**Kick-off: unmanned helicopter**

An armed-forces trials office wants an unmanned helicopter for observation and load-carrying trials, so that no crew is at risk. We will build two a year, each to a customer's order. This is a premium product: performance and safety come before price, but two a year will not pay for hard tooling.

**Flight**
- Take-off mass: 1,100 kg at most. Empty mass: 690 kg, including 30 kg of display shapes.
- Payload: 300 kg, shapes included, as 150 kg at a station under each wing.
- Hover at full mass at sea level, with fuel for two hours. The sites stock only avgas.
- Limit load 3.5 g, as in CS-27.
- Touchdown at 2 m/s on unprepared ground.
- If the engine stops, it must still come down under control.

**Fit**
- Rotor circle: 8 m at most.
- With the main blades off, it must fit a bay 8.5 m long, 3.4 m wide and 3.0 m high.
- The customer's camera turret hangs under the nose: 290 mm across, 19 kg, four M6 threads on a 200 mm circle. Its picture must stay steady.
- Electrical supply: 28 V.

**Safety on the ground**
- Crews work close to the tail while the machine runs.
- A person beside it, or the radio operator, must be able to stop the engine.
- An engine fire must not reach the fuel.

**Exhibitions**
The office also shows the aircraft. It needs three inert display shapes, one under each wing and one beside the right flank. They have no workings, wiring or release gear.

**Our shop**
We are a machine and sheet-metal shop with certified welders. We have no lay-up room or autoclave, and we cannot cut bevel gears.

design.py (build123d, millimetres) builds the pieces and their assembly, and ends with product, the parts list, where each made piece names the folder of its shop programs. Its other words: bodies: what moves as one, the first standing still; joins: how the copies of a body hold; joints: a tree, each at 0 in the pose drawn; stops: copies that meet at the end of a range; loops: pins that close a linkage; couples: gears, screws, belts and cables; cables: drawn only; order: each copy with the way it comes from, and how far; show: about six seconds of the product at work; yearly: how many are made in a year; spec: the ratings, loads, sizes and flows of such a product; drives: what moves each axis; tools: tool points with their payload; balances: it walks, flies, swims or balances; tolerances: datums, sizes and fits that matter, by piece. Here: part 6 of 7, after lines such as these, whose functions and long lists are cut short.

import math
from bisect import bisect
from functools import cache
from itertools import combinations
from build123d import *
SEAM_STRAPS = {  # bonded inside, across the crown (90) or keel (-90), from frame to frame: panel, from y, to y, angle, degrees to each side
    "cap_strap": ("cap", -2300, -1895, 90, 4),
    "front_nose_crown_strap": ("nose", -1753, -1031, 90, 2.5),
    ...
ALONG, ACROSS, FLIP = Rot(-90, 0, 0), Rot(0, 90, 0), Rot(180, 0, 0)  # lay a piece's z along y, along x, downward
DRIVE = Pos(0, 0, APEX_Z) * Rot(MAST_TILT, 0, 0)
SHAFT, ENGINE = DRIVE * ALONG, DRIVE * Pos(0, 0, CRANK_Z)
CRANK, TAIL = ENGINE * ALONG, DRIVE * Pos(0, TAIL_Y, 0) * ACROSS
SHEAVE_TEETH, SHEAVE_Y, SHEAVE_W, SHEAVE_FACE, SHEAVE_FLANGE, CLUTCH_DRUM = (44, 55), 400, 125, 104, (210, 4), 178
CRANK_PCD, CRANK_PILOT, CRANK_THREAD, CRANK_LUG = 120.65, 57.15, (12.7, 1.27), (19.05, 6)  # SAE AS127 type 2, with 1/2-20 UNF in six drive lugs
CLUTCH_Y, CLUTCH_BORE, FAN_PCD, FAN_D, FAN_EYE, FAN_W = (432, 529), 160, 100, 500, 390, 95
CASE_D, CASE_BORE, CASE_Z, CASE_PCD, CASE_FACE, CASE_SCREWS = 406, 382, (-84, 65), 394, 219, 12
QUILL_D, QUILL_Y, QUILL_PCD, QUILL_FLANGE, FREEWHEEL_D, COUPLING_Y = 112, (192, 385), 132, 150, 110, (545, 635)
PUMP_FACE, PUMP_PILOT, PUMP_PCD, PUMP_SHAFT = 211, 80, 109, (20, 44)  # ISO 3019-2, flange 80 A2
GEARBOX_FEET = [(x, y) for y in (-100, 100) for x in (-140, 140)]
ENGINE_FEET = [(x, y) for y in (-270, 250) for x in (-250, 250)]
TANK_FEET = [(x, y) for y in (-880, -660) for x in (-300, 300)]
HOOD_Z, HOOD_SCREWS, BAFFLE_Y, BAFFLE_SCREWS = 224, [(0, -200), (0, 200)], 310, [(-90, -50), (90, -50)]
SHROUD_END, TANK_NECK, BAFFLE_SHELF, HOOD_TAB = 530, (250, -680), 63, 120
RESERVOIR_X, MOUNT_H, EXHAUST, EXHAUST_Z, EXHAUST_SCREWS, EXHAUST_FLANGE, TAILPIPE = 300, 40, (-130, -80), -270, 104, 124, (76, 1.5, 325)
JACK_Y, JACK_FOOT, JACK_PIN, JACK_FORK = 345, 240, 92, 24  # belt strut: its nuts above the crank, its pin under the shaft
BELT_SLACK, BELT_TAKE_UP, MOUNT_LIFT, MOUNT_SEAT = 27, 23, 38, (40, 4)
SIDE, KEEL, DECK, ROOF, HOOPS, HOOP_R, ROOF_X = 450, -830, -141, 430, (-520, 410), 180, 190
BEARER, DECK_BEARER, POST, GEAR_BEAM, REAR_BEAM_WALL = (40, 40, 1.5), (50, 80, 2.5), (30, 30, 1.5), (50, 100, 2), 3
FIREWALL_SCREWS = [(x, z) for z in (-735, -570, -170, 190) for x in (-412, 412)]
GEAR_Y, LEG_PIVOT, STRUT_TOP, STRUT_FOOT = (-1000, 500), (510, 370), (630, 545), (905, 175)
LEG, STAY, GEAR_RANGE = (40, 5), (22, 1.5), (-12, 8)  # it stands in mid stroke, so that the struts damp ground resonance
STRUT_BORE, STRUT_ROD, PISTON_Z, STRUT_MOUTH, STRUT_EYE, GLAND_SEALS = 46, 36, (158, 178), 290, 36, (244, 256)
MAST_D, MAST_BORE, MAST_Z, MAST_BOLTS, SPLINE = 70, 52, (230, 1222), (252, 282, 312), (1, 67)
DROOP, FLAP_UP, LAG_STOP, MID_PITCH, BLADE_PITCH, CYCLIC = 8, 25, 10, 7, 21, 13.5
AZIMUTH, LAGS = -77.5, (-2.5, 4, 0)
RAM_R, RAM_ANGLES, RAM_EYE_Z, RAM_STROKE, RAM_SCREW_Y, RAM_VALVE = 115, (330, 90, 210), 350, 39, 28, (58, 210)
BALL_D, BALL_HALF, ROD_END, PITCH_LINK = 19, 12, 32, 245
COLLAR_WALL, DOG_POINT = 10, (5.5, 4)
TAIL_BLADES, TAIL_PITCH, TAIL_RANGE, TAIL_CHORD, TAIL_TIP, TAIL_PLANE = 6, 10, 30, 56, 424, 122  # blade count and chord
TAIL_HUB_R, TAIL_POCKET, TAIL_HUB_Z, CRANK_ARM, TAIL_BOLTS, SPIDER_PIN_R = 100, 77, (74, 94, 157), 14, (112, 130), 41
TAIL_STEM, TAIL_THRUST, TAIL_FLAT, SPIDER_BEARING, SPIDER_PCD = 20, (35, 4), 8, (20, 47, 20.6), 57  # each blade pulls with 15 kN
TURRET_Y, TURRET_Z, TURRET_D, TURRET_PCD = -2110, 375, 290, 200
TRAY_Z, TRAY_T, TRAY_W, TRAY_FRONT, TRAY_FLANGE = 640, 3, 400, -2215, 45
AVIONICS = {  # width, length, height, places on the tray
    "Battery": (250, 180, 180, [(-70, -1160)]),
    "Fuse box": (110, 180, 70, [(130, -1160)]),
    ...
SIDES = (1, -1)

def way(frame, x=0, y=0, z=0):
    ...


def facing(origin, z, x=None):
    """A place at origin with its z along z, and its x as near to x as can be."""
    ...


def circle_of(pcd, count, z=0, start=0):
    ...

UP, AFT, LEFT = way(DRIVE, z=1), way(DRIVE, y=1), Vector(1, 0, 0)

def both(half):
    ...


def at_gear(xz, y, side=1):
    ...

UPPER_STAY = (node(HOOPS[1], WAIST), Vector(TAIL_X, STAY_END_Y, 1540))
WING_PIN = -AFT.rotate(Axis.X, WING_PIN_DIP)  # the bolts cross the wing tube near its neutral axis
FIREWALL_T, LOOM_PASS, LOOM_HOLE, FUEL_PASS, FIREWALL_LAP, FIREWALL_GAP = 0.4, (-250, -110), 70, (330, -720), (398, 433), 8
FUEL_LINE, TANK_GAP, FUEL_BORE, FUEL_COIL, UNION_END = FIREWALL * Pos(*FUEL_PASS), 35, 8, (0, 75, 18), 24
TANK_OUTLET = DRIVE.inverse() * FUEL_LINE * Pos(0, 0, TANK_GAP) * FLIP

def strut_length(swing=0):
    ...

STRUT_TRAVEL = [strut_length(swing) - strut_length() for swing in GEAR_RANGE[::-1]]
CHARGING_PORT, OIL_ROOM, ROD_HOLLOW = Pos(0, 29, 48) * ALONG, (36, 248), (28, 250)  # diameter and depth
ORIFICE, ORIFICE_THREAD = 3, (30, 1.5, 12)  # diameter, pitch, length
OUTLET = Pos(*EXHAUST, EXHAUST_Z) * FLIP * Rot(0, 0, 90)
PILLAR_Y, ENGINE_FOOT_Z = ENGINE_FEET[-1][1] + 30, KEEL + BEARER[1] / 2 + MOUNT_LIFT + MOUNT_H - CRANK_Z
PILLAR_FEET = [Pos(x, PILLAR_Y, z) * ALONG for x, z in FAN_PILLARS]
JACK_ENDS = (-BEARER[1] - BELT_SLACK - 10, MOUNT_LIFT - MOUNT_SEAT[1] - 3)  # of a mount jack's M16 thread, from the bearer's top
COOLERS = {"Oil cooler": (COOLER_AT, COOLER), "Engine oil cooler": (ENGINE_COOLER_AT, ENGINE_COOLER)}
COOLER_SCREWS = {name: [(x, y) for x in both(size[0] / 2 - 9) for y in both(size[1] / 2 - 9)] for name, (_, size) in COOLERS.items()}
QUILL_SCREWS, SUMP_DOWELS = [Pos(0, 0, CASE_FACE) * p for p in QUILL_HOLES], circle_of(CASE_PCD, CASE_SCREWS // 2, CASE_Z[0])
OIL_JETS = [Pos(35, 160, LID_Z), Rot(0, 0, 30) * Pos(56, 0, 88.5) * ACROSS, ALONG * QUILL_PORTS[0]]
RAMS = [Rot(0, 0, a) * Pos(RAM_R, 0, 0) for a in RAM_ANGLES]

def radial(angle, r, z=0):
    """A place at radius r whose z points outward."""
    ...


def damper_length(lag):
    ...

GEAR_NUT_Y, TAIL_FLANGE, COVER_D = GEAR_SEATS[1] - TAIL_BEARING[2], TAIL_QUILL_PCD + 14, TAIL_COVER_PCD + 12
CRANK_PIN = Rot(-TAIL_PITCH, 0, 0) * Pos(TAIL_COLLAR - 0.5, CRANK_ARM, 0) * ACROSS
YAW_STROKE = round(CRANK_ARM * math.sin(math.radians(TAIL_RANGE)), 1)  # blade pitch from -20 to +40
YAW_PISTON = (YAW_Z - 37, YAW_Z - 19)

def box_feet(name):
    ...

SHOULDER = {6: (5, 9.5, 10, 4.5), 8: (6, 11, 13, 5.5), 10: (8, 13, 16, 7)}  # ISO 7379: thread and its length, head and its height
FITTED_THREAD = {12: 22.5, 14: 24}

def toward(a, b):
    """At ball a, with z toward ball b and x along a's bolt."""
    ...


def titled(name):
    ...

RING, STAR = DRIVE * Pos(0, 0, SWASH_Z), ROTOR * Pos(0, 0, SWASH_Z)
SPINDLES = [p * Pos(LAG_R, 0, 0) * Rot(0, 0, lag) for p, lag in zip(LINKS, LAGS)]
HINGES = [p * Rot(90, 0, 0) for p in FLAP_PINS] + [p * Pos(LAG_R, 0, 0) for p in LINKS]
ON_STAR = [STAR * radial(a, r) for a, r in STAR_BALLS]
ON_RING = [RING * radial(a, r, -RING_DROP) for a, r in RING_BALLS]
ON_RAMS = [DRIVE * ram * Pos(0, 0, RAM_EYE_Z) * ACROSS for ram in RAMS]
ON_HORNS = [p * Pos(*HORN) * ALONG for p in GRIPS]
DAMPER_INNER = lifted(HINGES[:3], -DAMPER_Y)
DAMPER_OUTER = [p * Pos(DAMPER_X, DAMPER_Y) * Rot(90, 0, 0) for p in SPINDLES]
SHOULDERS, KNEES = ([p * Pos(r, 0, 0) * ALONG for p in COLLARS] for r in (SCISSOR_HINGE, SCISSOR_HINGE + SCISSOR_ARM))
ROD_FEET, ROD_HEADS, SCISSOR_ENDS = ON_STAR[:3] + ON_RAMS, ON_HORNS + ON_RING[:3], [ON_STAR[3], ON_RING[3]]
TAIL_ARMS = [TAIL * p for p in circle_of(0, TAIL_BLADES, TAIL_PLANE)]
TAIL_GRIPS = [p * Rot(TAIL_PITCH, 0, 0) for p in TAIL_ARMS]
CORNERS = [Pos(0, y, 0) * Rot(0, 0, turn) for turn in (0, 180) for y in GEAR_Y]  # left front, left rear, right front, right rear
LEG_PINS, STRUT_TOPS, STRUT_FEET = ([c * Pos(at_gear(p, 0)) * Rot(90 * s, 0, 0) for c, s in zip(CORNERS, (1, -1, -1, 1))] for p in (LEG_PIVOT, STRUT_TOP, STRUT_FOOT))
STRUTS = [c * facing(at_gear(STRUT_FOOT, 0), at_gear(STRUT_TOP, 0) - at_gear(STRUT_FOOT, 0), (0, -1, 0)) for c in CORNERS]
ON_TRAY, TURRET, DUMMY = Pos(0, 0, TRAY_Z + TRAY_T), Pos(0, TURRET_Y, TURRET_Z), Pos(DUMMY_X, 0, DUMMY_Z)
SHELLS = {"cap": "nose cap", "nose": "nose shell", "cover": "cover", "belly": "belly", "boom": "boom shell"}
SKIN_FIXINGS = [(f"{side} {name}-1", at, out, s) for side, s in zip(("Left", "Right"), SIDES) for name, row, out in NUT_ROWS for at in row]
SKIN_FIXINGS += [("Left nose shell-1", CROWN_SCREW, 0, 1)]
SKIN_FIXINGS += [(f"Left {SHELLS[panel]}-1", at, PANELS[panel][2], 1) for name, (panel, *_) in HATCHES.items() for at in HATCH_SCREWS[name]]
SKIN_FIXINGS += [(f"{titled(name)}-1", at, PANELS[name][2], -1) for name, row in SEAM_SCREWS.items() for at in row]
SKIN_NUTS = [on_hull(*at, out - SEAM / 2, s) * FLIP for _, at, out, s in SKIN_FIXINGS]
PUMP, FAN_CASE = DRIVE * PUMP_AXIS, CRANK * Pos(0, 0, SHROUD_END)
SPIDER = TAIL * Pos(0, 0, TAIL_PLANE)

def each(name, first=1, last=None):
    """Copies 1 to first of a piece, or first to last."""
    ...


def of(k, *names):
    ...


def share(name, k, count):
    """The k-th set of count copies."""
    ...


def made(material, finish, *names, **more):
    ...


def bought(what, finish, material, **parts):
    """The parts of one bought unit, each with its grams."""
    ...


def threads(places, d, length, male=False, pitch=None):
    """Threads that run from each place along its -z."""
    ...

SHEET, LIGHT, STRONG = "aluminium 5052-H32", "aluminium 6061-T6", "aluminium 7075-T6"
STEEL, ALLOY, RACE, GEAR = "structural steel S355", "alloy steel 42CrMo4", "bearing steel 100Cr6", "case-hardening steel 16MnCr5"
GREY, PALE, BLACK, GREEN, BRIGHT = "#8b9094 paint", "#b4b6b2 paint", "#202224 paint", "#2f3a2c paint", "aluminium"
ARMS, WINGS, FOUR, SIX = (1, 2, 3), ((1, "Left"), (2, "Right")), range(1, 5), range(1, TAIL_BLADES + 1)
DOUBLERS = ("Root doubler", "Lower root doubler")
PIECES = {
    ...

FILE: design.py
    **made(ALLOY, "zinc steel", "Wing tube", "Left wing spar", "Right wing spar", "Mast", "Mount jack"),
    **made(STEEL, "zinc steel", "Pylon rib"),
    **made("stainless steel 304", "stainless steel", "Firewall", "Firewall cheek", "Tailpipe", "Exhaust flange", "Case shim", "Quill shim", "Tail shim"),
    **made(SHEET, GREY, *(f"{side} {name}" for _, side in WINGS for name in ("nose cap", "nose shell", "brow cover", "cover", "belly", "belly strap", "collar", "boom shell", "fin skin", "wing top", "wing bottom"))),
    **made(SHEET, GREY, "Stabiliser skin", "Stabiliser tip", "Fin tip rib", "Wing tip rib", "Front rail plate", "Rear rail plate", "Hub lid", "Nose hatch", "Pylon side"),
    **made(SHEET, GREY, "Service door", "Front boom lid", "Rear boom lid", *map(titled, SEAM_STRAPS)),
    **made(SHEET, BRIGHT, "Nose bulkhead", "Nose frame", "Tray", "Boom bulkhead", "Front boom frame", "Rear boom frame", "Front arm frame", "Rear arm frame"),
    **made(SHEET, BRIGHT, "Fin rib", "Stabiliser rib", "Stabiliser bearer", "Wing root rib", "Cooling hood", "Ring retainer", "Star retainer"),
    **made(SHEET, BRIGHT, "Boom web", "Guard frame", "Front baffle", "Rear baffle", "Fan shroud", "Spider retainer"),
    **made(SHEET, BRIGHT, "Shroud flange", "Baffle shelf", "Fan case front", "Fan scroll", "Fan case back", "Fan case lid"),
    **made("aluminium 6061-T4", GREY, "Duct ring"),
    **made(LIGHT, GREY, "Tail arm", "Side rail", "Rail sleeve", "Cradle", "Skid plug", "Tail case", "Tail quill", "Tail cover"),
    **made(LIGHT, PALE, "Main blade", "Root doubler", "Lower root doubler", "Tail blade"),
    **made(SHEET, PALE, "Blade skin"),
    **made("foam", "#d8d2b8 plastic", "Blade core"),
    **made(LIGHT, BRIGHT, "Fin spar", "Fin foot", "Stabiliser spar", "Gear case", "Sump", "Case lid", "Quill", "Mast cap", "Oil well", "Arm collar"),
    **made(LIGHT, BRIGHT, "Fan case pillar", "Nose rod", "Stabiliser nose rod"),
    **made(LIGHT, BLACK, "Hanger bar"),
    **made(STRONG, BRIGHT, "Shaft sheave", "Swash guide", "Swash ring", "Swash star", "Drive collar", "Guide collar", "Scissor arm", "Scissor link"),
    **made(STRONG, BRIGHT, "Pitch link", "Push rod", "Hinge link", "Grip", "Grip cap", "Pitch horn", "Damper post", "Boom fitting", "Tail hub", "Spider"),
    **made(STRONG, GREY, "Strut barrel"),
    **made(STRONG, BRIGHT, "Strut gland", "Strut eye", "Strut orifice", "Quill collar", "Strut post"),
    **made(ALLOY, "chrome", "Strut rod", "Hinge pin"),
    **made(ALLOY, "blackened steel", "Hub"),
    **made(ALLOY, "nickel", "Spindle", "Tail grip", "Gear pin", "Pitch rod", "Belt strut"),
    **made(ALLOY, "steel", "Output shaft", "Pinion spacer", "Seal sleeve", "Grip spacer", "Clutch shaft", "Spider sleeve"),
    **made(ALLOY, GREY, "Tail guard"),
    **made("phosphor bronze", "bronze", "Leg bush", "Flanged leg bush", "Tail bush", "Hub cone", "Split cone"),
    **made("phenolic laminate", GREY, "Pylon"),
    **made("cedar", BLACK, "Dummy body", "Dummy rod", "Dummy tip", "Dummy hump", "Dummy box"),
    **made("plywood", BLACK, "Dummy plate"),
    **made("cedar", "#3a78c8 paint", "Blue dummy"),
    **made(LIGHT, GREEN, "Green dummy"),
    **made("plywood", GREEN, "Dummy nose", "Dummy tail", "Dummy former"),
    **made("FR4", "green", "Power board"),
    **bought("flat-six piston engine 260 hp at 2700 rpm, with starter, 28 V alternator, governor, variable hydraulic pump compensated at 68 bar, silencer and cylinder baffles", "#70757a paint", "aluminium A356", Engine=197000, Crank_flange=5000),
    **bought("rubber engine mount 60 x 40, M10", "black rubber", "rubber NR", Engine_mount=260),
    **bought("crash-resistant fuel tank 195 L with boost pump and gauge", BRIGHT, SHEET, Fuel_tank=15000),
    **bought("fuel filler elbow, bore 50, with hose clip and vented flush cap 70", GREY, "rubber NBR", Filler_neck=550),
    **bought("centrifugal clutch 1000 N m at 2700 rpm, bore 45, with flanged, hard-anodised toothed sheave 44-14M-90", "steel", "steel C45", Clutch_hub=7500),
    **bought("centrifugal clutch 1000 N m at 2700 rpm, bore 45, with flanged, hard-anodised toothed sheave 44-14M-90", BRIGHT, STRONG, Engine_sheave=3850),
    **bought("socket cap screw 1/2-20 UNF x 1 1/4", "blackened steel", ALLOY, Crank_screw=52),
    **bought("clevis DIN 71752 G 12x24, M12", "zinc steel", STEEL, Strut_clevis=120),
    **bought("centrifugal fan wheel 500 x 95, eye 390, twenty backward blades, 1.5 m3/s at 1900 Pa", BRIGHT, SHEET, Fan=2400),
    **bought("toothed belt 14M-1750-90, 14 mm pitch, 90 wide, HNBR with carbon cords, to 120 C", "black rubber", "rubber HNBR", Belt=1350),
    **bought("sprag freewheel clutch 45 x 110, 1500 N m", "steel", RACE, Freewheel=4000, Freewheel_hub=2000),
    **bought("flexible disc coupling 88, bores 30, 400 N m", BRIGHT, STRONG, Coupling=1000),
    **bought("lapped bevel gear set m7 12:53, with accessory pinion", "steel", GEAR, Crown_wheel=15400, Pinion_shaft=6500, Pump_pinion=580),
    **bought("tandem pump, flange 80 A2: variable piston stage 0-4 cm3, pressure-compensated at 70 bar; oil stage 4 cm3, 4 bar", BRIGHT, LIGHT, Gearbox_pump=2300),
    **bought("tandem pump, flange 80 A2: variable piston stage 0-4 cm3, pressure-compensated at 70 bar; oil stage 4 cm3, 4 bar", "steel", GEAR, Pump_shaft=680),
    **bought("two-circuit oil cooler 220 x 200 x 40, 4 kW and 1 kW at 50 K", BRIGHT, LIGHT, Oil_cooler=1650),
    **bought("aero engine oil cooler 180 x 160 x 80, 12 kW at 70 K", BRIGHT, LIGHT, Engine_oil_cooler=1550),
    **bought("oil strainer union M12 with sealing ring", "zinc steel", STEEL, Oil_strainer=50),
    **bought("oil jet M6 with sealing ring", "zinc steel", STEEL, Oil_jet=10),
    **bought("hose union M12, bore 8, with copper sealing ring", "zinc steel", STEEL, Hose_union=32),
    **bought("fitted bolt DIN 609 M12x90, 10.9", "blackened steel", ALLOY, Mast_bolt=105),
    **bought("shoulder screw ISO 7379 10x50, M8", "blackened steel", ALLOY, Coupling_bolt=45),
    **bought("lapped bevel gear set m4 15:29", "steel", GEAR, Tail_gear=1750, Tail_pinion=860),
    **bought("magnetic chip detector M12 with sealing ring, oil level and temperature probe", "steel", STEEL, Chip_detector=70),
    **bought("twin speed pickup M12 with sealing ring", "steel", STEEL, Speed_pickup=70),  # it counts the heels of the crown wheel's teeth, 1 mm from its tip: 432 Hz
    **bought("oil filler plug M12 with sealing ring and breather", "steel", STEEL, Oil_filler=55),
    **bought("screw plug M12 with sealing ring", "zinc steel", STEEL, Grease_plug=24),
    **bought("hydraulic reservoir 1 L with filter, two check valves and 90 bar safety valve", BRIGHT, LIGHT, Hydraulic_reservoir=3500),
    **bought("hydraulic servo cylinder 28/16 x 78, 70 bar, with position sensor", "#2d5590 paint", STRONG, Ram_body=1500),
    **bought("hydraulic servo cylinder 28/16 x 78, 70 bar, with position sensor", "chrome", ALLOY, Ram_rod=500),
    **bought("hydraulic servo cylinder 30/10 x 14, 70 bar, with position sensor", GREY, STRONG, Yaw_ram_body=700, Yaw_piston=90),
    **bought("hydraulic lag damper 36 x 28 with ball ends and relief valves for 1 kN", BRIGHT, STRONG, Damper_body=260, Damper_rod=120),
    **bought("hydraulic lag damper 36 x 28 with ball ends and relief valves for 1 kN", "steel", RACE, Damper_ball=22),
    **bought("rod end M8, wide ball, with lock nut", "steel", RACE, Rod_end=35, Rod_end_ball=22),
    **bought("nitrogen charging valve M8, 350 bar, with bonded seal", "zinc steel", STEEL, Charging_valve=12),
    **bought("taper roller bearing 32010 50x80x20", "steel", RACE, Sump_bearing_cone=170, Sump_bearing_cup=200),
    **bought("taper roller bearing 32012 60x95x23", "steel", RACE, Lift_bearing_cone=270, Lift_bearing_cup=320),
    **bought("taper roller bearing 32309 45x100x38.25", "steel", RACE, Pinion_bearing_cone=550, Pinion_bearing_cup=850),
    **bought("ball bearing 61914-2RS 70x100x16", "steel", RACE, Mast_bearing_inner=150, Mast_bearing_outer=200),
    **bought("double-row ball bearing 3828-2RS 140x175x26", "steel", RACE, Swash_bearing_inner=550, Swash_bearing_outer=700),
    **bought("spherical plain bearing 80x120x36, wide ball with PTFE-lined bore", "steel", RACE, Swash_ball=1100, Swash_ball_race=880),
    **bought("ball bearing 6007-2RS 35x62x14", "steel", RACE, Grip_bearing_inner=60, Grip_bearing_outer=95),
    **bought("roller thrust bearing 81207 35x62x18", "steel", RACE, Thrust_bearing_cage=140, Thrust_bearing_washer=80),
    **bought("self-aligning flange bearing unit with adapter sleeve and tapped flange, bore 30", "steel", RACE, Hanger=240, Hanger_insert=100),
    **bought("flanged bush 30x36x25, steel with PTFE fabric liner", "steel", RACE, Hinge_bush=63),
    **bought("needle thrust bearing AXK2035 with two washers, 20x35x4", "steel", RACE, Tail_thrust_bearing=16),
    **bought("double-row ball bearing 3204-2RS 20x47x20.6", "steel", RACE, Spider_bearing_inner=55, Spider_bearing_outer=105),
    **bought("double-row ball bearing 3206-2RS 30x62x23.8", "steel", RACE, Tail_bearing_inner=105, Tail_bearing_outer=185),
    **bought("needle bearing HK3516-2RS 35x42x16", "steel", RACE, Grip_needle_bearing=35),
    **bought("fitted bolt DIN 609 M14x80, 10.9", "blackened steel", ALLOY, Blade_bolt=130),
    **bought("shoulder screw ISO 7379 8x90, M6", "blackened steel", ALLOY, Drive_collar_bolt=43),
    **bought("dog-point set screw ISO 4028 M8x16", "blackened steel", ALLOY, Guide_collar_screw=4.5),
    **bought("laminated peel shim 11x30x1.5", "stainless steel", "stainless steel 304", Support_shim=7),
    **bought("large washer ISO 7093 10.5x30x2.5", "zinc steel", STEEL, Support_washer=12),
    **bought("spring grease cup M8, 10 cm3", "steel", STEEL, Grease_cup=70),
    **bought("shaft seal FKM 60x80x8", "black rubber", "rubber FKM", Output_seal=30),
    **bought("shaft seal FKM 55x100x8", "black rubber", "rubber FKM", Pinion_seal=58),
    **bought("fireproof multi-cable grommet 70, slit to eleven bores", "black rubber", "silicone", Grommet=70),
    **bought("solenoid fuel shut-off valve, normally closed, 28 V 0.5 A, M16x1.5", BRIGHT, LIGHT, Fuel_valve=280),
    **bought("fireproof silicone seal strip 25 x 2", "black rubber", "silicone", Firewall_seal=290),

    **bought("shoulder screw ISO 7379 10x65, M8", "blackened steel", ALLOY, Wing_tube_bolt=55),
    **bought("shoulder screw ISO 7379 10x60, M8", "blackened steel", ALLOY, Wing_bolt=52),
    **bought("grommet 32 for 2 mm sheet", "black rubber", "rubber NBR", Line_grommet=5, Duct_grommet=5),
    **bought("rubber boot, neck 70", "black rubber", "rubber CR", Mast_boot=45),
    **bought("shaft nut with locking insert KMK12 M60x2", "steel", STEEL, Mast_nut=200),
    **bought("shaft nut with locking insert KMK8 M40x1.5", "steel", STEEL, Sheave_nut=110),
    **bought("shaft nut with locking insert KMK5 M25x1.5", "steel", STEEL, Hinge_nut=35),
    **bought("shaft nut with locking insert KMK4 M20x1", "steel", STEEL, Tail_nut=30),
    **bought("precision shaft nut with locking pins KMT6 M30x1.5, 160 kN", "steel", ALLOY, Spindle_nut=160),
    **bought("key DIN 6885 A 14x9x80", "steel", "steel C45", Sheave_key=76),
    **bought("key DIN 6885 A 14x9x70", "steel", "steel C45", Clutch_key=66),
    **bought("key DIN 6885 A 8x7x32", "steel", "steel C45", Coupling_key=13),
    **bought("shoulder screw ISO 7379 6x16, M5", "blackened steel", ALLOY, Tail_blade_screw=7.5),
    **bought("sealed lead starter battery 24 V 17 Ah", "black plastic", "PP", Battery=19000),
    **bought("fuse box 28 V with battery master switch; fuses 250 A, 80 A and 15 A", "black plastic", "PA6", Fuse_box=900),
    **bought("sealed lead backup battery pack 24 V 4 Ah with switch and 15 A fuse", "black plastic", "ABS", Backup_battery=3400),
    **bought("flight computer 28 V 30 W with valve drivers and engine monitor", BLACK, LIGHT, Flight_computer=1800),
    **bought("data and video radio 28 V 40 W", BLACK, LIGHT, Radio=800),
    **bought("inertial and satellite navigation unit 28 V 8 W", BLACK, LIGHT, Inertial_unit=700),
    **bought("flush latching stop button 22 mm, three contacts, 28 V 10 A", "#c0281e plastic", "PA6", Stop_button=60),
    **bought("panel ring nut M22x1.5", "black plastic", "PA6", Button_nut=2),
    **bought("whip antenna 300, panel mount M12x1, with sealing ring", "black plastic", "brass C360", Whip_antenna=110),
    **bought("active satellite antenna 57, panel mount M12x1, with sealing ring", GREY, LIGHT, Satellite_antenna=95),
    **bought("static pressure port 26, panel mount M12x1", GREY, LIGHT, Static_port=14),
    **bought("panel ring nut M12x1", "nickel", "brass C360", Fitting_nut=7),
    **bought("grommet 76 for 1 mm sheet", "black rubber", "rubber NBR", Filler_grommet=11),
    **bought("two-axis camera gimbal 290, servo motors 28 V 80 W", GREY, LIGHT, Turret_base=5000, Turret_yoke=6000, Turret_ball=8000),
    **bought("germanium window 44 x 50", "#15171a plastic", "glass", Thermal_window=45),
    **bought("coated window 40", "#8c1a1a plastic", "glass", Red_window=12),
    **bought("coated window 50", "#15171a plastic", "glass", Camera_window=19),
}
# Cap screws are class 12.9, and go into tapped holes with medium thread locker, as do the strut eyes and the pitch rod
STANDARD = {
    "Firewall screw": "M5x6", "Bearer screw": "M10x55", "Hood screw": "M8x12", "Pump screw": "M10x30", "Fan screw": "M8x16",
    "Cooler screw": "M6x12", "Sump screw": "M6x20", "Lid screw": "M6x20", "Deck screw": "M10x100", "Crown screw": "M12x30",
    "Quill screw": "M8x25", "Module bolt": "M10x50", "Guide screw": "M8x14", "Retainer screw": "M4x12",
    "Ram screw": "M8x20", "Ball screw": "M8x40", "Grip screw": "M8x35", "Damper screw": "M8x75",
    "Drive collar nut": "ISO7040 M6", "Boom bolt": "M10x65", "Hanger screw": "M8x14", "Arm screw": "M8x16", "Tail quill screw": "M6x20",
    "Yaw ram screw": "M5x40", "Hub lid screw": "M4x10", "Hinge dowel": "ISO2338 4x12", "Tray screw": "M6x12",
    "Board screw": "M3x8", "Pylon bolt": "M8x65", "Bar screw": "M10x45", "Bracket screw": "M12x20",
    "Rail screw": "M8x20", "Cradle screw": "M8x65", "Collar screw": "ISO4026 M8x10", "Skin screw": "ISO7380 M4x6", "Skin nut": "CLINCH M4",
    "Dummy screw": "M8x80", "Exhaust screw": "M8x16", "Rod seal": "ORING 36x3", "Gland seal": "ORING 41x3",
    "Mast bolt nut": "ISO7040 M12", "Module nut": "ISO7040 M10", "Belt strut nut": "ISO4035 M16",
    "Fan case screw": "ISO7380 M4x6", "Fan case nut": "CLINCH M4", "Pump seal": "ORING 76x2.5", "Tail blade nut": "ISO7040 M5",
    "Tail rotor bearing inner": "BEARING 6005", "Tail rotor bearing outer": "BEARING 6005",
    "Blade nut": "ISO7040 M14", "Guard nut": "ISO4035 M16", "Lock nut": "ISO7040 M8", "Gear nut": "ISO7040 M12",
    "Scissor pin": "ISO2338 8x36", "Crank pin": "ISO2338 6x16", "Spider pin": "ISO2338 8x55", "Standoff": "STANDOFF M3x12",
    "Case seal": "ORING 378x2.5", "Quill seal": "ORING 108x2.5",
    "Clevis bolt": "M12x40", "Freewheel screw": "M6x20", "Spider screw": "M4x10", "Sump dowel": "ISO2338 6x20", "Well seal": "ORING 136x2.5",
}
PIECES |= {name: {"bought": size if " " in size else f"ISO4762 {size}"} for name, size in STANDARD.items()}
SHOULDER_SCREWS = {"Wing tube bolt": (10, 65), "Wing bolt": (10, 60), "Coupling bolt": (10, 50), "Tail blade screw": (6, 2 * TAIL_FLAT), "Drive collar bolt": (8, MAST_D + 2 * COLLAR_WALL)}
THREADS = {
    **{name: threads([Pos(0, 0, -length)], *SHOULDER[d][:2], True) for name, (d, length) in SHOULDER_SCREWS.items()},
    "Engine": threads([Pos(*p, HOOD_Z) for p in HOOD_SCREWS], 8, 14) + threads([Pos(*p, ENGINE_FOOT_Z) * FLIP for p in ENGINE_FEET], 10, 22)
    + threads([OUTLET * p for p in circle_of(EXHAUST_SCREWS, 2)] + [Pos(x, BAFFLE_Y, z) * ALONG for x, z in BAFFLE_SCREWS], 8, 14)
    + threads(PILLAR_FEET, 8, 14),
    "Strut clevis": threads([Pos(0, 0, -JACK_FORK)], 12, JACK_FORK),
    "Mount jack": threads([Pos(0, 0, JACK_ENDS[1])], 16, JACK_ENDS[1] - JACK_ENDS[0], True, 2) + threads([Pos(0, 0, MOUNT_LIFT + 16)], 10, 13, True),
    "Fan case pillar": threads([Pos(0, 0, -2.5)], 8, 9.5, True) + threads([Pos(0, 0, SHROUD_END - PILLAR_Y)], 6, 14),
    "Crank screw": threads([Pos()], CRANK_THREAD[0], 31.75, True, CRANK_THREAD[1]),
    "Clutch hub": threads(circle_of(FAN_PCD, 4, CLUTCH_Y[1]), 8, 14),
    **{name: threads([Pos(*p) * FLIP for p in screws], 6, 12) for name, screws in COOLER_SCREWS.items()},
    "Oil strainer": threads([Pos()], 12, 12, True),
    "Oil jet": threads([Pos()], 6, 8, True),
    "Hose union": threads([Pos()], 12, 9, True),
    "Mast bolt": threads([Pos(0, 0, -90) * FLIP], 12, FITTED_THREAD[12], True),
    "Blade bolt": threads([Pos(0, 0, -80) * FLIP], 14, FITTED_THREAD[14], True),
    "Guide collar screw": threads([Pos()], 8, 12, True),
    "Grease cup": threads([Pos()], 8, 10, True),
    "Oil filler": threads([Pos()], 12, 16, True),
    "Grease plug": threads([Pos()], 12, 12, True),
    "Strut barrel": threads([Pos(0, 0, STRUT_MOUTH)], 48, 20, pitch=1.5) + threads([CHARGING_PORT], 8, 11),
    "Strut gland": threads([Pos(0, 0, STRUT_MOUTH - 3)], 48, 15, True, 1.5),
    "Strut rod": threads([Pos(0, 0, strut_length() - STRUT_EYE + 16)], 12, 13, True) + threads([Pos(0, 0, PISTON_Z[0]) * FLIP], *ORIFICE_THREAD[::2], pitch=ORIFICE_THREAD[1]),
    "Strut orifice": threads([Pos(0, 0, 3) * FLIP], ORIFICE_THREAD[0], 8, True, ORIFICE_THREAD[1]),
    "Strut eye": threads([Pos(STRUT_EYE, 0, 0) * ACROSS], 12, 18),
    "Charging valve": threads([Pos()], 8, 10, True),
    "Stop button": threads([Pos()], 22, 14, True, 1.5),
    "Button nut": threads([FLIP], 22, 6, pitch=1.5),
    "Fitting nut": threads([FLIP], 12, 5, pitch=1),
    **{name: threads([Pos()], 12, 14, True, 1) for name in ("Whip antenna", "Satellite antenna", "Static port")},
    "Crank flange": threads(circle_of(CRANK_PCD, 6, SHEAVE_Y + CRANK_LUG[1]), CRANK_THREAD[0], 24, pitch=CRANK_THREAD[1]),
    "Engine mount": threads([FLIP], 10, 18) + threads([Pos(0, 0, MOUNT_H) * FLIP], 10, 18, True),
    "Fuel tank": threads([Pos(*p, KEEL + BEARER[1] / 2) * FLIP for p in TANK_FEET], 10, 18) + threads([TANK_OUTLET], 16, 16, pitch=1.5),
    "Fuel valve": threads([Pos(0, 0, TANK_GAP) * FLIP], 16, 12, True, 1.5) + threads([Pos(0, 0, FIREWALL_T) * FLIP], 12, 11),
    "Hydraulic reservoir": threads([Pos(0, y) * FLIP for _, y in GEARBOX_FEET[::2]], 10, 18),
    "Chip detector": threads([Pos()], 12, 12, True),
    "Speed pickup": threads([Pos()], 12, 12, True),
    "Pinion shaft": threads([Pos(0, 0, COUPLING_Y[0])], 40, 21, True, 1.5),
    "Tail gear": threads([Pos(0, 0, GEAR_NUT_Y)], 25, 11, True, 1.5),
    "Tail pinion": threads([Pos(0, 0, TAIL_HUB_Z[1]) * FLIP], 20, 10, True, 1),
    "Rod end": threads([Pos(0, 0, ROD_END) * FLIP], 8, 15, True),
    "Ram rod": threads([Pos(-BALL_HALF, 0, RAM_EYE_Z) * ACROSS], 8, 24),
    "Yaw piston": threads([Pos(0, 0, YAW_PISTON[1])], 8, 15),
    "Hanger": threads([Pos(x, 0, 2) for x in both(45)], 8, 12),
    "Turret base": threads(circle_of(TURRET_PCD, 4, TRAY_Z - TURRET_Z, 45), 6, 12),
    "Mast nut": threads([FLIP], 60, 13, pitch=2),
    "Sheave nut": threads([FLIP], 40, 11, pitch=1.5),
    "Hinge nut": threads([FLIP], 25, 9, pitch=1.5),
    "Spindle nut": threads([FLIP], 30, 20, pitch=1.5),
    "Tail nut": threads([FLIP], 20, 9, pitch=1),
    **{name: threads([Pos(*p) * FLIP for p in box_feet(name)], 6, 12) for name in AVIONICS},
}
PIECES |= {name: PIECES[name] | {"threads": listed} for name, listed in THREADS.items()}

# ---------------------------------------------------------------- what moves
BODIES = {
    "airframe": ["Keel tube-1"],
    "crank": of(1, "Crank flange", "Clutch shaft", "Clutch key", "Clutch hub", "Fan") + ["Sheave nut-2"] + each("Crank screw", 6) + each("Fan screw", 4),
    "engine sheave": ["Engine sheave-1"],
    "shaft sheave": of(1, "Shaft sheave", "Freewheel") + each("Freewheel screw", 4),
    "pump": of(1, "Pump shaft", "Pump pinion"),
    "drive shaft": of(1, "Pinion shaft", "Pinion spacer", "Seal sleeve", "Freewheel hub", "Sheave key", "Sheave nut", "Coupling")
    + of(1, "Coupling bolt", "Tail shaft", "Shaft plug", "Shaft socket", "Tail gear", "Tail bearing inner", "Tail rotor bearing inner") + of(7, "Lock nut", "Hinge nut")
    + each("Pinion bearing cone", 2) + each("Hanger insert", 3) + each("Coupling key", 2),
    "rotor": of(1, "Output shaft", "Crown wheel", "Sump bearing cone", "Lift bearing cone", "Mast", "Mast bearing inner", "Hub", "Mast nut", "Mast cap")
    + of(1, "Drive collar", "Drive collar bolt", "Drive collar nut", "Mast boot", "Hub cone") + each("Split cone", 2)
    + each("Crown screw", 8) + each("Mast bolt", 3) + each("Mast bolt nut", 3)
    + each("Hinge pin", 3) + each("Hinge dowel", 3) + each("Hinge nut", 3) + each("Damper ball", 3) + each("Ball screw", 15, 17),
    "swash slider": ["Swash ball-1"],
    "swash ring": of(1, "Swash ring", "Swash ball race", "Swash bearing inner", "Ring retainer") + each("Retainer screw", 4)
    + [c for k in (10, 11, 12, 14) for c in of(k, "Rod end ball", "Ball screw")],
    "swash star": of(1, "Swash star", "Swash bearing outer", "Star retainer") + each("Retainer screw", 5, 8)
    + [c for k in (1, 2, 3, 13) for c in of(k, "Rod end ball", "Ball screw")],
    "tail rotor": of(1, "Tail pinion", "Tail hub", "Hub lid", "Tail nut") + of(2, "Tail bearing inner", "Tail rotor bearing inner")
    + each("Hub lid screw", 3) + each("Tail bush", 6) + each("Tail thrust bearing", 6) + each("Spider pin", 2),
    "spider": of(1, "Spider", "Spider bearing outer", "Spider retainer") + each("Spider screw", 4),
    "yaw rod": of(1, "Yaw piston", "Pitch rod", "Spider bearing inner") + each("Spider sleeve", 2) + ["Lock nut-8"],
    "turret yoke": ["Turret yoke-1"],
    "turret ball": of(1, "Turret ball", "Thermal window", "Red window", "Camera window"),
}


def joint(name, kind, on, moves, place, **more):
    """A joint along the z of place."""
    return {"name": name, "type": kind, "on": on, "moves": moves, "at": place.position, "axis": way(place, z=1), **more}


def loop(first, second, place, **more):
    return {"between": [first, second], "at": place.position, "axis": way(place, z=1), **more}


JOINTS = [
    joint("main rotor", "hinge", "airframe", "rotor", DRIVE),
    joint("drive shaft", "hinge", "airframe", "drive shaft", SHAFT * Pos(0, 0, QUILL_Y[0])),
    joint("engine", "hinge", "airframe", "crank", CRANK * Pos(0, 0, 340)),
    joint("clutch", "hinge", "crank", "engine sheave", CRANK * Pos(0, 0, sum(CLUTCH_Y) / 2), holds_by=of(1, "Clutch hub", "Engine sheave")),
    joint("freewheel", "hinge", "drive shaft", "shaft sheave", SHAFT * Pos(0, 0, SHEAVE_Y + 45), holds_by=of(1, "Freewheel hub", "Freewheel")),
    joint("pump", "hinge", "airframe", "pump", PUMP * Pos(0, 0, PUMP_FACE + 45)),
    joint("tail rotor", "hinge", "airframe", "tail rotor", TAIL),
    joint("collective", "slide", "airframe", "swash slider", RING, range=both(RAM_STROKE)),
    joint("cyclic", "ball", "swash slider", "swash ring", RING, range=both(CYCLIC)),
    joint("swash turn", "hinge", "swash ring", "swash star", RING),
    joint("yaw ram", "slide", "airframe", "yaw rod", TAIL * Pos(0, 0, sum(YAW_PISTON) / 2), range=both(YAW_STROKE)),
    joint("spider slide", "slide", "tail rotor", "spider", SPIDER, range=both(YAW_STROKE)),
    joint("turret pan", "hinge", "airframe", "turret yoke", TURRET * Pos(0, 0, 170)),
    joint("turret tilt", "hinge", "turret yoke", "turret ball", TURRET * Rot(0, -90, 0), range=(-110, 20)),
]
LOOPS, STOPS = [loop("yaw rod", "spider", SPIDER)], []
for k, lag, inner_ball, outer_ball in zip(ARMS, LAGS, DAMPER_INNER, DAMPER_OUTER):
    BODIES |= {
        f"link {k}": of(k, "Hinge link") + of(k + 3, "Hinge pin", "Hinge dowel", "Hinge nut") + share("Hinge bush", k, 2),
        f"spindle {k}": of(k, "Spindle", "Thrust bearing washer", "Grip spacer", "Grip bearing inner", "Spindle nut", "Damper post", "Damper screw")
        + of(k + 3, "Damper ball") + share("Hinge bush", k + 3, 2),
        f"blade {k}": of(k, "Grip", "Grip cap", "Grip needle bearing", "Thrust bearing cage", "Grip bearing outer", "Pitch horn", "Main blade", "Blade core", "Grease cup")
        + of(k, *DOUBLERS) + of(k + 6, "Rod end ball", "Ball screw") + share("Grip screw", k, 4) + share("Grip screw", k + 6, 2)
        + [c for name in ("Blade skin", "Blade bolt", "Blade nut") for c in share(name, k, 2)],
        f"pitch link {k}": of(k, "Pitch link", "Rod end") + of(k + 6, "Rod end"),
        f"damper {k}": of(k, "Damper body"),
        f"damper rod {k}": of(k, "Damper rod"),
        f"ram rod {k}": of(k, "Ram rod") + of(k + 3, "Rod end ball", "Ball screw"),
        f"push rod {k}": of(k, "Push rod") + of(k + 3, "Rod end") + of(k + 9, "Rod end"),
    }
    swing = (-LAG_STOP - lag, LAG_STOP - lag)
    JOINTS += [
        joint(f"flap {k}", "hinge", "rotor", f"link {k}", HINGES[k - 1], range=(0, DROOP + FLAP_UP), holds_by="load"),
        joint(f"lag {k}", "hinge", f"link {k}", f"spindle {k}", HINGES[k + 2], range=swing, holds_by=of(k, "Damper body", "Damper rod")),
        joint(f"pitch {k}", "hinge", f"spindle {k}", f"blade {k}", SPINDLES[k - 1] * radial(0, 110), range=both(BLADE_PITCH)),
        joint(f"link foot {k}", "ball", "swash star", f"pitch link {k}", ON_STAR[k - 1]),
        joint(f"damper eye {k}", "ball", "rotor", f"damper {k}", inner_ball),
        joint(f"damper stroke {k}", "slide", f"damper {k}", f"damper rod {k}", toward(inner_ball, outer_ball) * Pos(0, 0, 60), range=[damper_length(a) - damper_length(lag) for a in both(LAG_STOP)]),
        joint(f"ram {k}", "slide", "airframe", f"ram rod {k}", DRIVE * RAMS[k - 1] * Pos(0, 0, 200), range=both(RAM_STROKE)),
        joint(f"rod foot {k}", "ball", f"ram rod {k}", f"push rod {k}", ON_RAMS[k - 1]),
    ]
    LOOPS += [
        loop(f"pitch link {k}", f"blade {k}", ON_HORNS[k - 1], type="ball"),
        loop(f"damper rod {k}", f"spindle {k}", outer_ball, type="ball"),
        loop(f"push rod {k}", "swash ring", ON_RING[k - 1], type="ball"),
    ]
    STOPS += [{"joint": f"flap {k}", "at": at, "between": [f"Hinge link-{k}", "Hub-1"]} for at in (0, DROOP + FLAP_UP)]
    STOPS += [{"joint": f"lag {k}", "at": at, "between": of(k, "Spindle", "Hinge link")} for at in swing]
for k, name, base, plate in ((1, "drive", "rotor", "swash star"), (2, "guide", "airframe", "swash ring")):
    BODIES |= {f"{name} arm": of(k, "Scissor arm", "Scissor pin") + of(k + 2, "Scissor pin"), f"{name} link": of(k, "Scissor link") + of(k + 12, "Rod end")}
    JOINTS += [joint(f"{name} scissor", "hinge", base, f"{name} arm", SHOULDERS[k - 1]), joint(f"{name} knee", "hinge", f"{name} arm", f"{name} link", KNEES[k - 1])]
    LOOPS += [loop(f"{name} link", plate, SCISSOR_ENDS[k - 1], type="ball")]
for k, arm, grip in zip(SIX, TAIL_ARMS, TAIL_GRIPS):
    BODIES[f"tail blade {k}"] = of(k, "Tail grip", "Crank pin", "Tail blade") + share("Tail blade screw", k, 2) + share("Tail blade nut", k, 2)
    JOINTS += [joint(f"tail pitch {k}", "hinge", "tail rotor", f"tail blade {k}", arm * radial(0, TAIL_POCKET + 12), range=both(TAIL_RANGE))]
    LOOPS += [loop("spider", f"tail blade {k}", grip * CRANK_PIN * Pos(0, 0, -13), type="slot", along=way(arm, y=1))]
for (k, side), s in zip(WINGS, SIDES):
    gear = f"{side.lower()} gear"
    BODIES[gear] = of(k, "Skid", "Drag stay", "Leg bush") + [c for name in ("Skid plug", "Skid saddle", "Leg", "Leg eye", "Flanged leg bush", "Strut lug") for c in share(name, k, 2)]
    JOINTS += [joint(gear, "hinge", "airframe", gear, facing(at_gear(LEG_PIVOT, GEAR_Y[0], s), (0, -s, 0)), range=GEAR_RANGE, holds_by="load")]
    for c in (2 * k - 1, 2 * k):
        BODIES[f"strut {c}"] = of(c, "Strut barrel", "Strut gland", "Rod seal", "Gland seal", "Charging valve") + of(c + 8, "Gear pin", "Gear nut")
        BODIES[f"strut rod {c}"] = of(c, "Strut rod", "Strut eye", "Strut orifice")
        JOINTS += [
            joint(f"strut foot {c}", "hinge", gear, f"strut {c}", STRUT_FEET[c - 1]),
            joint(f"strut stroke {c}", "slide", f"strut {c}", f"strut rod {c}", STRUTS[c - 1] * Pos(0, 0, 250), range=STRUT_TRAVEL, holds_by="load"),
        ]
        LOOPS += [loop(f"strut rod {c}", "airframe", STRUT_TOPS[c - 1])]
    STOPS += [{"joint": gear, "at": at, "between": of(2 * k, "Strut rod", end)} for at, end in zip(GEAR_RANGE, ("Strut gland", "Strut barrel"))]


# ---------------------------------------------------------------- joins
def joined(kind, copy, *others):
    return [[copy, other, kind] for other in others]


# TIG welds, made in a jig
JOINS = [
    *joined("weld", "Tail shaft-1", "Shaft plug-1", "Shaft socket-1"),
    *joined("weld", "Tailpipe-1", "Exhaust flange-1"),
    *joined("weld", "Mast support-1", *each("Support web", 2)),
    *joined("weld", "Cooling hood-1", "Front baffle-1"),
    *joined("weld", "Fan shroud-1", "Rear baffle-1", "Shroud flange-1"),
    *joined("weld", "Front baffle-1", "Baffle shelf-1"),
    *joined("weld", "Rear baffle-1", "Baffle shelf-2"),
    *joined("weld", "Fan scroll-1", "Fan case front-1", "Fan case back-1"),
    *joined("weld", "Tray-1", "Nose bulkhead-1", "Nose frame-1"),
    *joined("weld", "Side rail-1", "Front rail plate-1", "Rear rail plate-1", *each("Rail sleeve", 4)),
    *joined("weld", "Hoop-1", *each("Firewall tab", len(FIREWALL_SCREWS))),
    *joined("weld", "Gear beam-1", "Gear pad-1", "Gear pad-3"),
    *joined("weld", "Rear gear beam-1", "Gear pad-2", "Gear pad-4"),
]
for k, side in WINGS:
    roof_diagonal, *stays = of(1, f"{side} roof diagonal", f"{side} upper stay", f"{side} tail diagonal")
    diagonals = of(k, "Side diagonal") + of(3 - k + 2, "Side diagonal")
    JOINS += joined("weld", f"Keel tube-{k}", *diagonals, f"Nose diagonal-{k}", *of(1, "Gear beam", "Rear gear beam"), *(c for name in ("Hoop", "Tank bearer", "Engine bearer") for c in each(name, 2)))
    JOINS += joined("weld", f"Deck tube-{k}", *diagonals, f"Wing post-{k}", *each("Hoop", 2), *each("Gearbox bearer", 2))
    JOINS += joined("weld", f"Deck tube-{k}", *of(k, "Upper diagonal", "Deck brace"), f"Upper diagonal-{5 - k}") + joined("weld", "Gearbox bearer-1", f"Deck brace-{k}")
    JOINS += joined("weld", f"Wing sleeve-{k}", *of(k, "Wing post", "Front waist tube", "Rear waist tube"))
    JOINS += joined("weld", "Hoop-1", *of(k, "Front waist tube", "Roof rail", "Nose diagonal", "Nose tube", "Upper diagonal"))
    JOINS += joined("weld", "Hoop-2", *of(k, "Rear waist tube", "Roof rail", "Roof brace"), f"Upper diagonal-{k + 2}", roof_diagonal, *stays)
    JOINS += joined("weld", f"Nose post-{k}", f"Nose tube-{k}", "Gear beam-1") + joined("weld", "Rear gear beam-1", f"Lower stay-{k}")
    JOINS += joined("weld", f"Tail post-{k}", f"Lower stay-{k}", *stays) + joined("weld", f"Rear waist tube-{k}", roof_diagonal)
    JOINS += joined("weld", stays[0], "Upper brace-1") + joined("weld", f"Lower stay-{k}", "Lower brace-1")
    for tube, kind, pair_of in (("Engine bearer", "Jack", k), ("Tank bearer", "Bearer", k), ("Tail post", "Bearer", 5 - k), ("Roof rail", "Post", 3 - k), ("Nose post", "Post", 5 - k)):
        JOINS += joined("weld", f"{tube}-{k}", *share(f"{kind} sleeve", pair_of, 2))
    JOINS += joined("weld", f"Gearbox bearer-{k}", *share("Deck sleeve", k, 2), f"Deck sleeve-{k + 4}")
    JOINS += joined("weld", f"{side} wing spar-1", f"Pylon rib-{k}")
    JOINS += joined("press", f"Leg eye-{2 * k - 1}", *share("Flanged leg bush", k, 2)) + joined("press", f"Leg eye-{2 * k}", f"Leg bush-{k}")
for k in FOUR:
    JOINS += joined("weld", f"Leg-{k}", *of(k, "Leg eye", "Strut lug", "Skid saddle"), f"Drag stay-{(k + 1) // 2}")
    JOINS += joined("weld", f"Skid saddle-{k}", f"Skid-{(k + 1) // 2}")
    JOINS += joined("weld", f"Bracket web-{k}", *share("Bracket cheek", k, 2))
    JOINS += joined("snap", f"Strut gland-{k}", f"Rod seal-{k}")  # an O-ring, folded in and let spring into its groove
# Structural epoxy
BOOM_FRAMES = of(1, "Boom bulkhead", "Front boom frame", "Rear boom frame", "Front arm frame", "Rear arm frame")
for k, side in WINGS:
    ribs = of(k, "Wing root rib", "Pylon rib", "Wing tip rib")
    JOINS += joined("glue", f"{side} nose shell-1", "Nose bulkhead-1", "Nose frame-1", f"{side} brow cover-1") + joined("glue", f"{side} cover-1", f"{side} collar-1")
    JOINS += joined("glue", f"{side} boom shell-1", *BOOM_FRAMES, "Duct ring-1", "Guard frame-1", f"Boom web-{k}", f"{side} fin skin-1")
    JOINS += joined("glue", f"Boom web-{k}", "Boom bulkhead-1", *share("Boom fitting", 3 - k, 2))
    JOINS += joined("glue", f"{side} belly-1", f"{side} belly strap-1") + joined("glue", f"Pylon-{k}", f"Pylon side-{k}")
    JOINS += joined("glue", f"Stabiliser bearer-{k}", "Rear boom frame-1", "Front arm frame-1", *each("Stabiliser skin", 2))
    JOINS += joined("glue", f"{side} fin skin-1", "Fin rib-1", "Fin tip rib-1")
    JOINS += joined("glue", f"Stabiliser skin-{k}", *each("Stabiliser rib", 2), *each("Stabiliser tip", 2))
    JOINS += joined("glue", "Stabiliser spar-1", *of(k, "Stabiliser rib", "Stabiliser tip"))
    JOINS += joined("glue", f"Stabiliser nose rod-{k}", *each("Stabiliser skin", 2)) + joined("glue", f"{side} fin skin-1", *each("Nose rod", 3, 4))
    JOINS += joined("glue", f"{side} wing top-1", f"{side} wing bottom-1", f"Nose rod-{k}") + joined("glue", f"{side} wing bottom-1", f"Nose rod-{k}")
    JOINS += joined("glue", f"{side} wing top-1", *ribs) + joined("glue", f"{side} wing bottom-1", *ribs) + joined("glue", f"{side} wing spar-1", ribs[0])
    JOINS += joined("glue", f"Skid-{k}", *share("Skid plug", k, 2)) + joined("press", f"Scissor arm-{k}", f"Scissor pin-{k}", f"Scissor pin-{k + 2}")
for name, (panel, *_) in SEAM_STRAPS.items():  # the nose and the boom are closed for good
    JOINS += joined("glue", f"{titled(name)}-1", *(f"{side} {SHELLS[panel]}-1" for k, side in WINGS if k == 1 or panel in ("nose", "boom")))
JOINS += [
    *joined("glue", "Left fin skin-1", "Right fin skin-1"),  # trailing edges are filled with epoxy
    *joined("glue", "Stabiliser skin-1", "Stabiliser skin-2"),
    *joined("glue", "Fin spar-1", "Fin rib-1", "Fin foot-1"),
    *joined("glue", "Firewall seal-1", "Firewall-1", *each("Firewall cheek", 2)),  # with silicone adhesive
    *joined("glue", "Duct ring-1", "Fin foot-1"),
    *joined("glue", "Boom bulkhead-1", *each("Boom fitting", 4)),
    *joined("glue", "Tail arm-1", "Front arm frame-1", "Rear arm frame-1", "Duct ring-1", *each("Arm collar", 2)),
    *joined("glue", "Mast-1", "Mast cap-1", "Mast bearing inner-1"),  # the bearing slides on, with retaining compound
    *joined("glue", "Turret ball-1", *of(1, "Thermal window", "Red window", "Camera window")),
    *joined("glue", "Dummy body-1", *each("Dummy rod", 4), *each("Cradle", 2), "Dummy hump-1", "Dummy box-1"),
    *joined("glue", "Dummy tip-1", *each("Dummy rod", 4)),
    *joined("glue", "Dummy box-1", "Dummy plate-1"),
    *joined("glue", "Green dummy-1", *each("Dummy former", 2), "Dummy nose-1", "Dummy tail-1"),
]
# Bearing rings, seals and dowels. Keys (P9), lip seals and the k5 seats of the pinion and tail shafts are drawn at nominal size
JOINS += [
    *joined("press", "Output shaft-1", "Sump bearing cone-1", "Lift bearing cone-1"),
    *joined("press", "Sump-1", "Sump bearing cup-1"),
    *joined("press", "Tray-1", *each("Standoff", 4)),
    *joined("press", "Case lid-1", "Lift bearing cup-1", "Output seal-1"),
    *joined("press", "Quill-1", *each("Pinion bearing cup", 2), "Pinion seal-1"),
    *joined("press", "Pinion shaft-1", *each("Pinion bearing cone", 2), "Sheave key-1", *each("Coupling key", 2), "Coupling-1"),
    *joined("press", "Clutch shaft-1", "Clutch key-1"),
    *joined("press", "Pump shaft-1", "Pump pinion-1"),
    *joined("press", "Fan case front-1", *each("Fan case nut", 4)),
    *joined("snap", "Firewall-1", "Grommet-1"),
    *joined("press", "Fan case back-1", *each("Fan case nut", 5, 8)),
    *joined("press", "Shaft sheave-1", "Freewheel-1"),
    *joined("press", "Swash guide-1", "Mast bearing outer-1"),
    *joined("press", "Mast-1", "Mast boot-1"),
    *joined("press", "Fuel tank-1", "Filler neck-1"),  # pushed on and held by its hose clip
    *([shell, f"Skin nut-{k}", "press"] for k, (shell, *_) in enumerate(SKIN_FIXINGS, 1)),
    *joined("press", "Swash ring-1", "Swash ball race-1", "Swash bearing inner-1"),
    *joined("press", "Swash star-1", "Swash bearing outer-1"),
    *joined("press", "Tail quill-1", *of(1, "Tail bearing outer", "Tail rotor bearing outer")),
    *joined("press", "Tail gear-1", *of(1, "Tail bearing inner", "Tail rotor bearing inner")),
    *joined("press", "Tail pinion-1", *of(2, "Tail bearing inner", "Tail rotor bearing inner")),
    *joined("press", "Tail case-1", "Tail rotor bearing outer-2"),
    *joined("press", "Tail cover-1", "Tail bearing outer-2"),
    *joined("press", "Tail hub-1", *each("Tail bush", 6), *each("Spider pin", 2)),
    *joined("press", "Spider-1", "Spider bearing outer-1"),
    *joined("press", "Spider bearing inner-1", *each("Spider sleeve", 2)),
    *joined("press", "Gear case-1", *each("Sump dowel", len(SUMP_DOWELS))),
    *joined("press", "Tail shaft-1", *each("Hanger insert", 3)),  # they slide on, and their adapter sleeves are drawn tight on the tube
    *(j for k in SIX for j in joined("press", f"Tail grip-{k}", f"Crank pin-{k}")),
]
for k in ARMS:
    JOINS += joined("press", f"Hinge link-{k}", *share("Hinge bush", k, 2)) + joined("press", f"Grip cap-{k}", f"Grip needle bearing-{k}")
    JOINS += joined("press", f"Spindle-{k}", *share("Hinge bush", k + 3, 2), *of(k, "Thrust bearing washer", "Grip bearing inner"))
    JOINS += joined("press", f"Grip-{k}", f"Grip bearing outer-{k}") + joined("glue", f"Main blade-{k}", *of(k, *DOUBLERS))
    for n, doubler in zip((2 * k - 1, 2 * k), DOUBLERS):
        JOINS += joined("glue", f"Blade skin-{n}", *of(k, "Main blade", "Blade core", doubler))
    JOINS += joined("glue", *share("Blade skin", k, 2))
    JOINS += joined("press", "Hub-1", f"Hinge dowel-{k}") + joined("press", f"Hinge link-{k}", f"Hinge dowel-{k + 3}")


# ---------------------------------------------------------------- order of assembly
def put(side, travel, *copies):
    """One step for each copy or list of copies; they come from a direction, or along the z of a place."""
    side = way(side, z=1) if isinstance(side, Location) else Vector(side).normalized()
    return [{"put": [c] if isinstance(c, str) else c, "from": side * math.copysign(1, travel), "travel": abs(travel)} for c in copies]


def put_each(name, places, travel, first=1):
    return [step for k, place in enumerate(places, first) for step in put(place, travel, f"{name}-{k}")]


def group(name, first, *rest):
    return [{"group": name, "steps": [{"put": [first]}, *(step for steps in rest for step in steps)]}]


def moved(copies, *path):
    return [{"put": [copies] if isinstance(copies, str) else copies, "path": path}]


def clinched(shell):
    return [step for k, (owner, *_) in enumerate(SKIN_FIXINGS) if owner == shell for step in put(SKIN_NUTS[k], 20, f"Skin nut-{k + 1}")]


def strapped(panel):
    """The seam straps go into a panel's left half, and their nuts into them."""
    straps = [(f"{titled(name)}-1", angle) for name, (owner, _, _, angle, _) in SEAM_STRAPS.items() if owner == panel]
    return [step for strap, angle in straps for step in put((0, 0, -angle), 40, strap) + clinched(strap)]


X, Y, Z = Vector(1, 0, 0), Vector(0, 1, 0), Vector(0, 0, 1)

LATTICE = [
    {"put": ["Keel tube-1"]},
    *put(X, -200, each("Engine bearer", 2), "Keel tube-2"),
    *put(UP, 200, each("Side diagonal", 4)),
    *group("deck", "Deck tube-1", put(X, -200, each("Gearbox bearer", 2), "Deck tube-2"), put(UP, 100, each("Deck sleeve", 6))),
    *put(UP, 200, "@deck", each("Wing post", 2), each("Wing sleeve", 2), each("Upper diagonal", 4)),
    *put(AFT, -100, each("Deck brace", 2)),
    *put(AFT, 200, each("Rear waist tube", 2)),
    *(step for (_, side), s in zip(WINGS, SIDES) for step in put(UP * 3 - X * 2 * s, 200, f"{side} roof diagonal-1")),
    *group("rear hoop", "Hoop-2", put(X + UP, -60, "Roof brace-1"), put(UP - X, -30, "Roof brace-2")),
    *put(AFT, 200, "@rear hoop"),
    *put(AFT, -600, each("Front waist tube", 2), each("Roof rail", 2), "Hoop-1", each("Firewall tab", len(FIREWALL_SCREWS)), "Tank bearer-2", "Tank bearer-1"),
    *put(UP - AFT, 300, each("Nose diagonal", 2)),
    *put(Y, -200, each("Nose tube", 2), "Gear beam-1", each("Nose post", 2), each("Post sleeve", 5, 8)),
    *group("lower stays", "Lower stay-2", put(X, 100, "Lower brace-1", "Lower stay-1")),
    *put(Y, 200, "Rear gear beam-1", "@lower stays"),
    *put(AFT, 900, of(1, "Left tail diagonal", "Right tail diagonal", "Left upper stay")),
    *group("upper stay", "Right upper stay-1", put(X, 100, "Upper brace-1")),
    *put(UPPER_STAY[1] - UPPER_STAY[0], 900, "@upper stay"),
    *put(Y, 200, each("Tail post", 2), each("Bearer sleeve", 5, 8)),
    *put(UP, -200, each("Bearer sleeve", 4), each("Jack sleeve", 4)),
    *put(UP, 200, each("Post sleeve", 4)),
    *put_each("Gear pad", [c * ACROSS for c in CORNERS], 200),
]
POWER_PLANT = [
    *group(
        "crank", "Crank flange-1", put(AFT, 200, "Clutch shaft-1"), put(X, 100, "Clutch key-1"),
        put(AFT, 200, each("Crank screw", 6), of(1, "Clutch hub", "Engine sheave"), "Sheave nut-2"),
    ),
    *group("front baffle", "Front baffle-1", put(AFT, 50, "Baffle shelf-1")),
    *group("hood", "Cooling hood-1", put(UP, 50, of(1, *COOLERS)), put(UP, -250, each("Cooler screw", 8)), put(AFT, -100, "@front baffle")),
    *group("shroud", "Rear baffle-1", put(AFT, -50, "Baffle shelf-2"), put(AFT, 50, "Fan shroud-1"), put(AFT, 50, "Shroud flange-1")),
    *group(
        "engine", "Engine-1", put(AFT, 400, "@shroud", each("Hood screw", 3, 4), "@crank", each("Fan case pillar", 2)), put(UP, 300, "@hood", each("Hood screw", 2)),
        put(UP, -100, each("Engine mount", 4)),
    ),
    *(step for k in FOUR for step in group(f"jack {k}", f"Mount jack-{k}", put(UP, -100, f"Belt strut nut-{k + 2}")) + moved(f"@jack {k}", UP * 200, AFT * -1800)),
    # The jacks are turned from below into the mounts as the engine comes down
    *moved("@engine", UP * 62, AFT * -1800),
    *put(UP, -100, each("Belt strut nut", 7, 10)),
    *group("belt strut", "Belt strut-1", put(UP, -60, "Belt strut nut-2", "Belt strut nut-1"), put(UP, 40, "Strut clevis-1")),
    *put(UP, 1100, "Strut post-1", "@belt strut"),
    *group("firewall", "Firewall-1", put(AFT, 50, "Grommet-1")),
    *moved("@firewall", AFT * -20, UP * 1600),
    *put(X, 200, "Firewall cheek-1"),
    *put(X, -200, "Firewall cheek-2"),
    *put(AFT, -700, each("Firewall screw", len(FIREWALL_SCREWS)), "Firewall seal-1"),
    *group("tank", "Fuel tank-1", put(AFT, 50, "Fuel valve-1")),
    *moved("@tank", UP * 65, AFT * -700),
    *moved("Filler neck-1", UP * 32, X * 400),
    *put(UP, -200, each("Bearer screw", 4)),
    *put(AFT, 60, "Hose union-3"),
]
GEARBOX = [
    *group("output", "Output shaft-1", put(UP, 450, "Crown wheel-1", each("Crown screw", 8), "Lift bearing cone-1"), put(UP, -60, "Sump bearing cone-1")),
    *group("sump", "Sump-1", put(UP, 60, "Sump bearing cup-1", "Case shim-1", "Case seal-1")),
    *group("lid", "Case lid-1", put(UP, -60, "Lift bearing cup-1", "Case shim-2", "Case seal-2"), put(UP, 120, "Output seal-1", "Oil filler-1")),
    {"group": "pump", "steps": [{"put": of(1, "Gearbox pump", "Pump shaft")}, *put(AFT, 60, "Pump seal-1", "Pump pinion-1")]},
    *group(
        "gearbox", "Gear case-1", put(UP, -100, each("Sump dowel", len(SUMP_DOWELS)), "@sump", each("Sump screw", CASE_SCREWS)),
        put(UP, 400, "@output", "@lid", each("Lid screw", CASE_SCREWS)), put(AFT, -150, "@pump", each("Pump screw", 2)),
    ),
    *moved("@gearbox", UP * 17, AFT * -1500),
    *put_each("Oil jet", [DRIVE * p for p in OIL_JETS[:2]], 40),
    *put(X, -60, "Speed pickup-1"),
    *put(UP, 700, "Hydraulic reservoir-1", *(of(k, "Ram body", "Ram rod") for k in ARMS), each("Ram screw", 6)),
    *put(UP, -100, each("Deck screw", 6), "Well seal-1", "Oil well-1", each("Sump screw", CASE_SCREWS + 1, CASE_SCREWS + 4), "Chip detector-1", "Oil strainer-1", "Hose union-2"),
    *put(X, 1400, "Wing tube-1"),
    *put(WING_PIN, 100, each("Wing tube bolt", 2)),
    *put(WING_PIN, -30, each("Lock nut", 13, 14)),
]
PINION = [
    *group(
        "quill", "Quill-1", put(AFT, -60, *of(1, "Pinion bearing cup", "Quill shim", "Quill seal")), put(AFT, 80, "Pinion bearing cup-2", "Quill collar-1"),
        put(UP, 30, "Collar screw-1"), put(UP, -70, "Hose union-1"),
    ),
    *group("sheave", "Shaft sheave-1", put(AFT, -160, of(1, "Freewheel", "Freewheel hub"), each("Freewheel screw", 4))),
    *group(
        "pinion", "Pinion shaft-1",
        put(AFT, 500, "Pinion bearing cone-1", "Pinion spacer-1", "@quill", "Pinion bearing cone-2", "Seal sleeve-1", "Pinion seal-1"),
        put(X, 100, "Sheave key-1"), put(AFT, 250, "@sheave", "Sheave nut-1"), put(X, 150, "Coupling key-1"), put(X, -150, "Coupling key-2"), put(AFT, 100, "Coupling-1"),
    ),
    *moved("@pinion", AFT * 260, UP * -60, AFT * 1100),
    *(step for k, p in enumerate(QUILL_SCREWS, 1) for step in moved(f"Quill screw-{k}", AFT * 30, X * math.copysign(180, p.position.X), UP * 900)),
    *put(X, 120, "Clevis bolt-1"),
    *put(X, -80, "Mast bolt nut-4"),
    *put(UP, 40, "Oil jet-3"),
    # The endless belt goes on from aft, with the strut's nuts run up and the engine raised on its jacks
    {"put": ["Belt-1"], "in_place": "wound"},
    *group("case front", "Fan case front-1", put(AFT, 20, each("Fan case nut", 4))),
    *group("case back", "Fan case back-1", put(AFT, -20, each("Fan case nut", 5, 8))),
    *group("fan case", "Fan scroll-1", put(AFT, -50, "@case front"), put(AFT, 50, "@case back")),
    *moved(["@fan case", "Fan-1"], AFT * 3, UP * -900),
    *moved(each("Fan case screw", 2), AFT * -10, UP * -700),
    *put(AFT, -60, each("Fan case screw", 3, 4)),
    *put(AFT, 60, each("Cooler screw", 9, 10)),
    *put(AFT, 150, each("Fan screw", 4)),
    *moved("Fan case lid-1", AFT * 2, UP * -800),
    *put(AFT, 60, each("Fan case screw", 5, 8)),
]
RODS = []
for k, (name, foot, head) in enumerate(zip(each("Pitch link", 3) + each("Push rod", 3), ROD_FEET, ROD_HEADS), 1):
    RODS += group(f"rod {k}", name, put(toward(head, foot), 40, of(k, "Rod end", "Rod end ball")), put(toward(foot, head), 40, of(k + 6, "Rod end", "Rod end ball")))
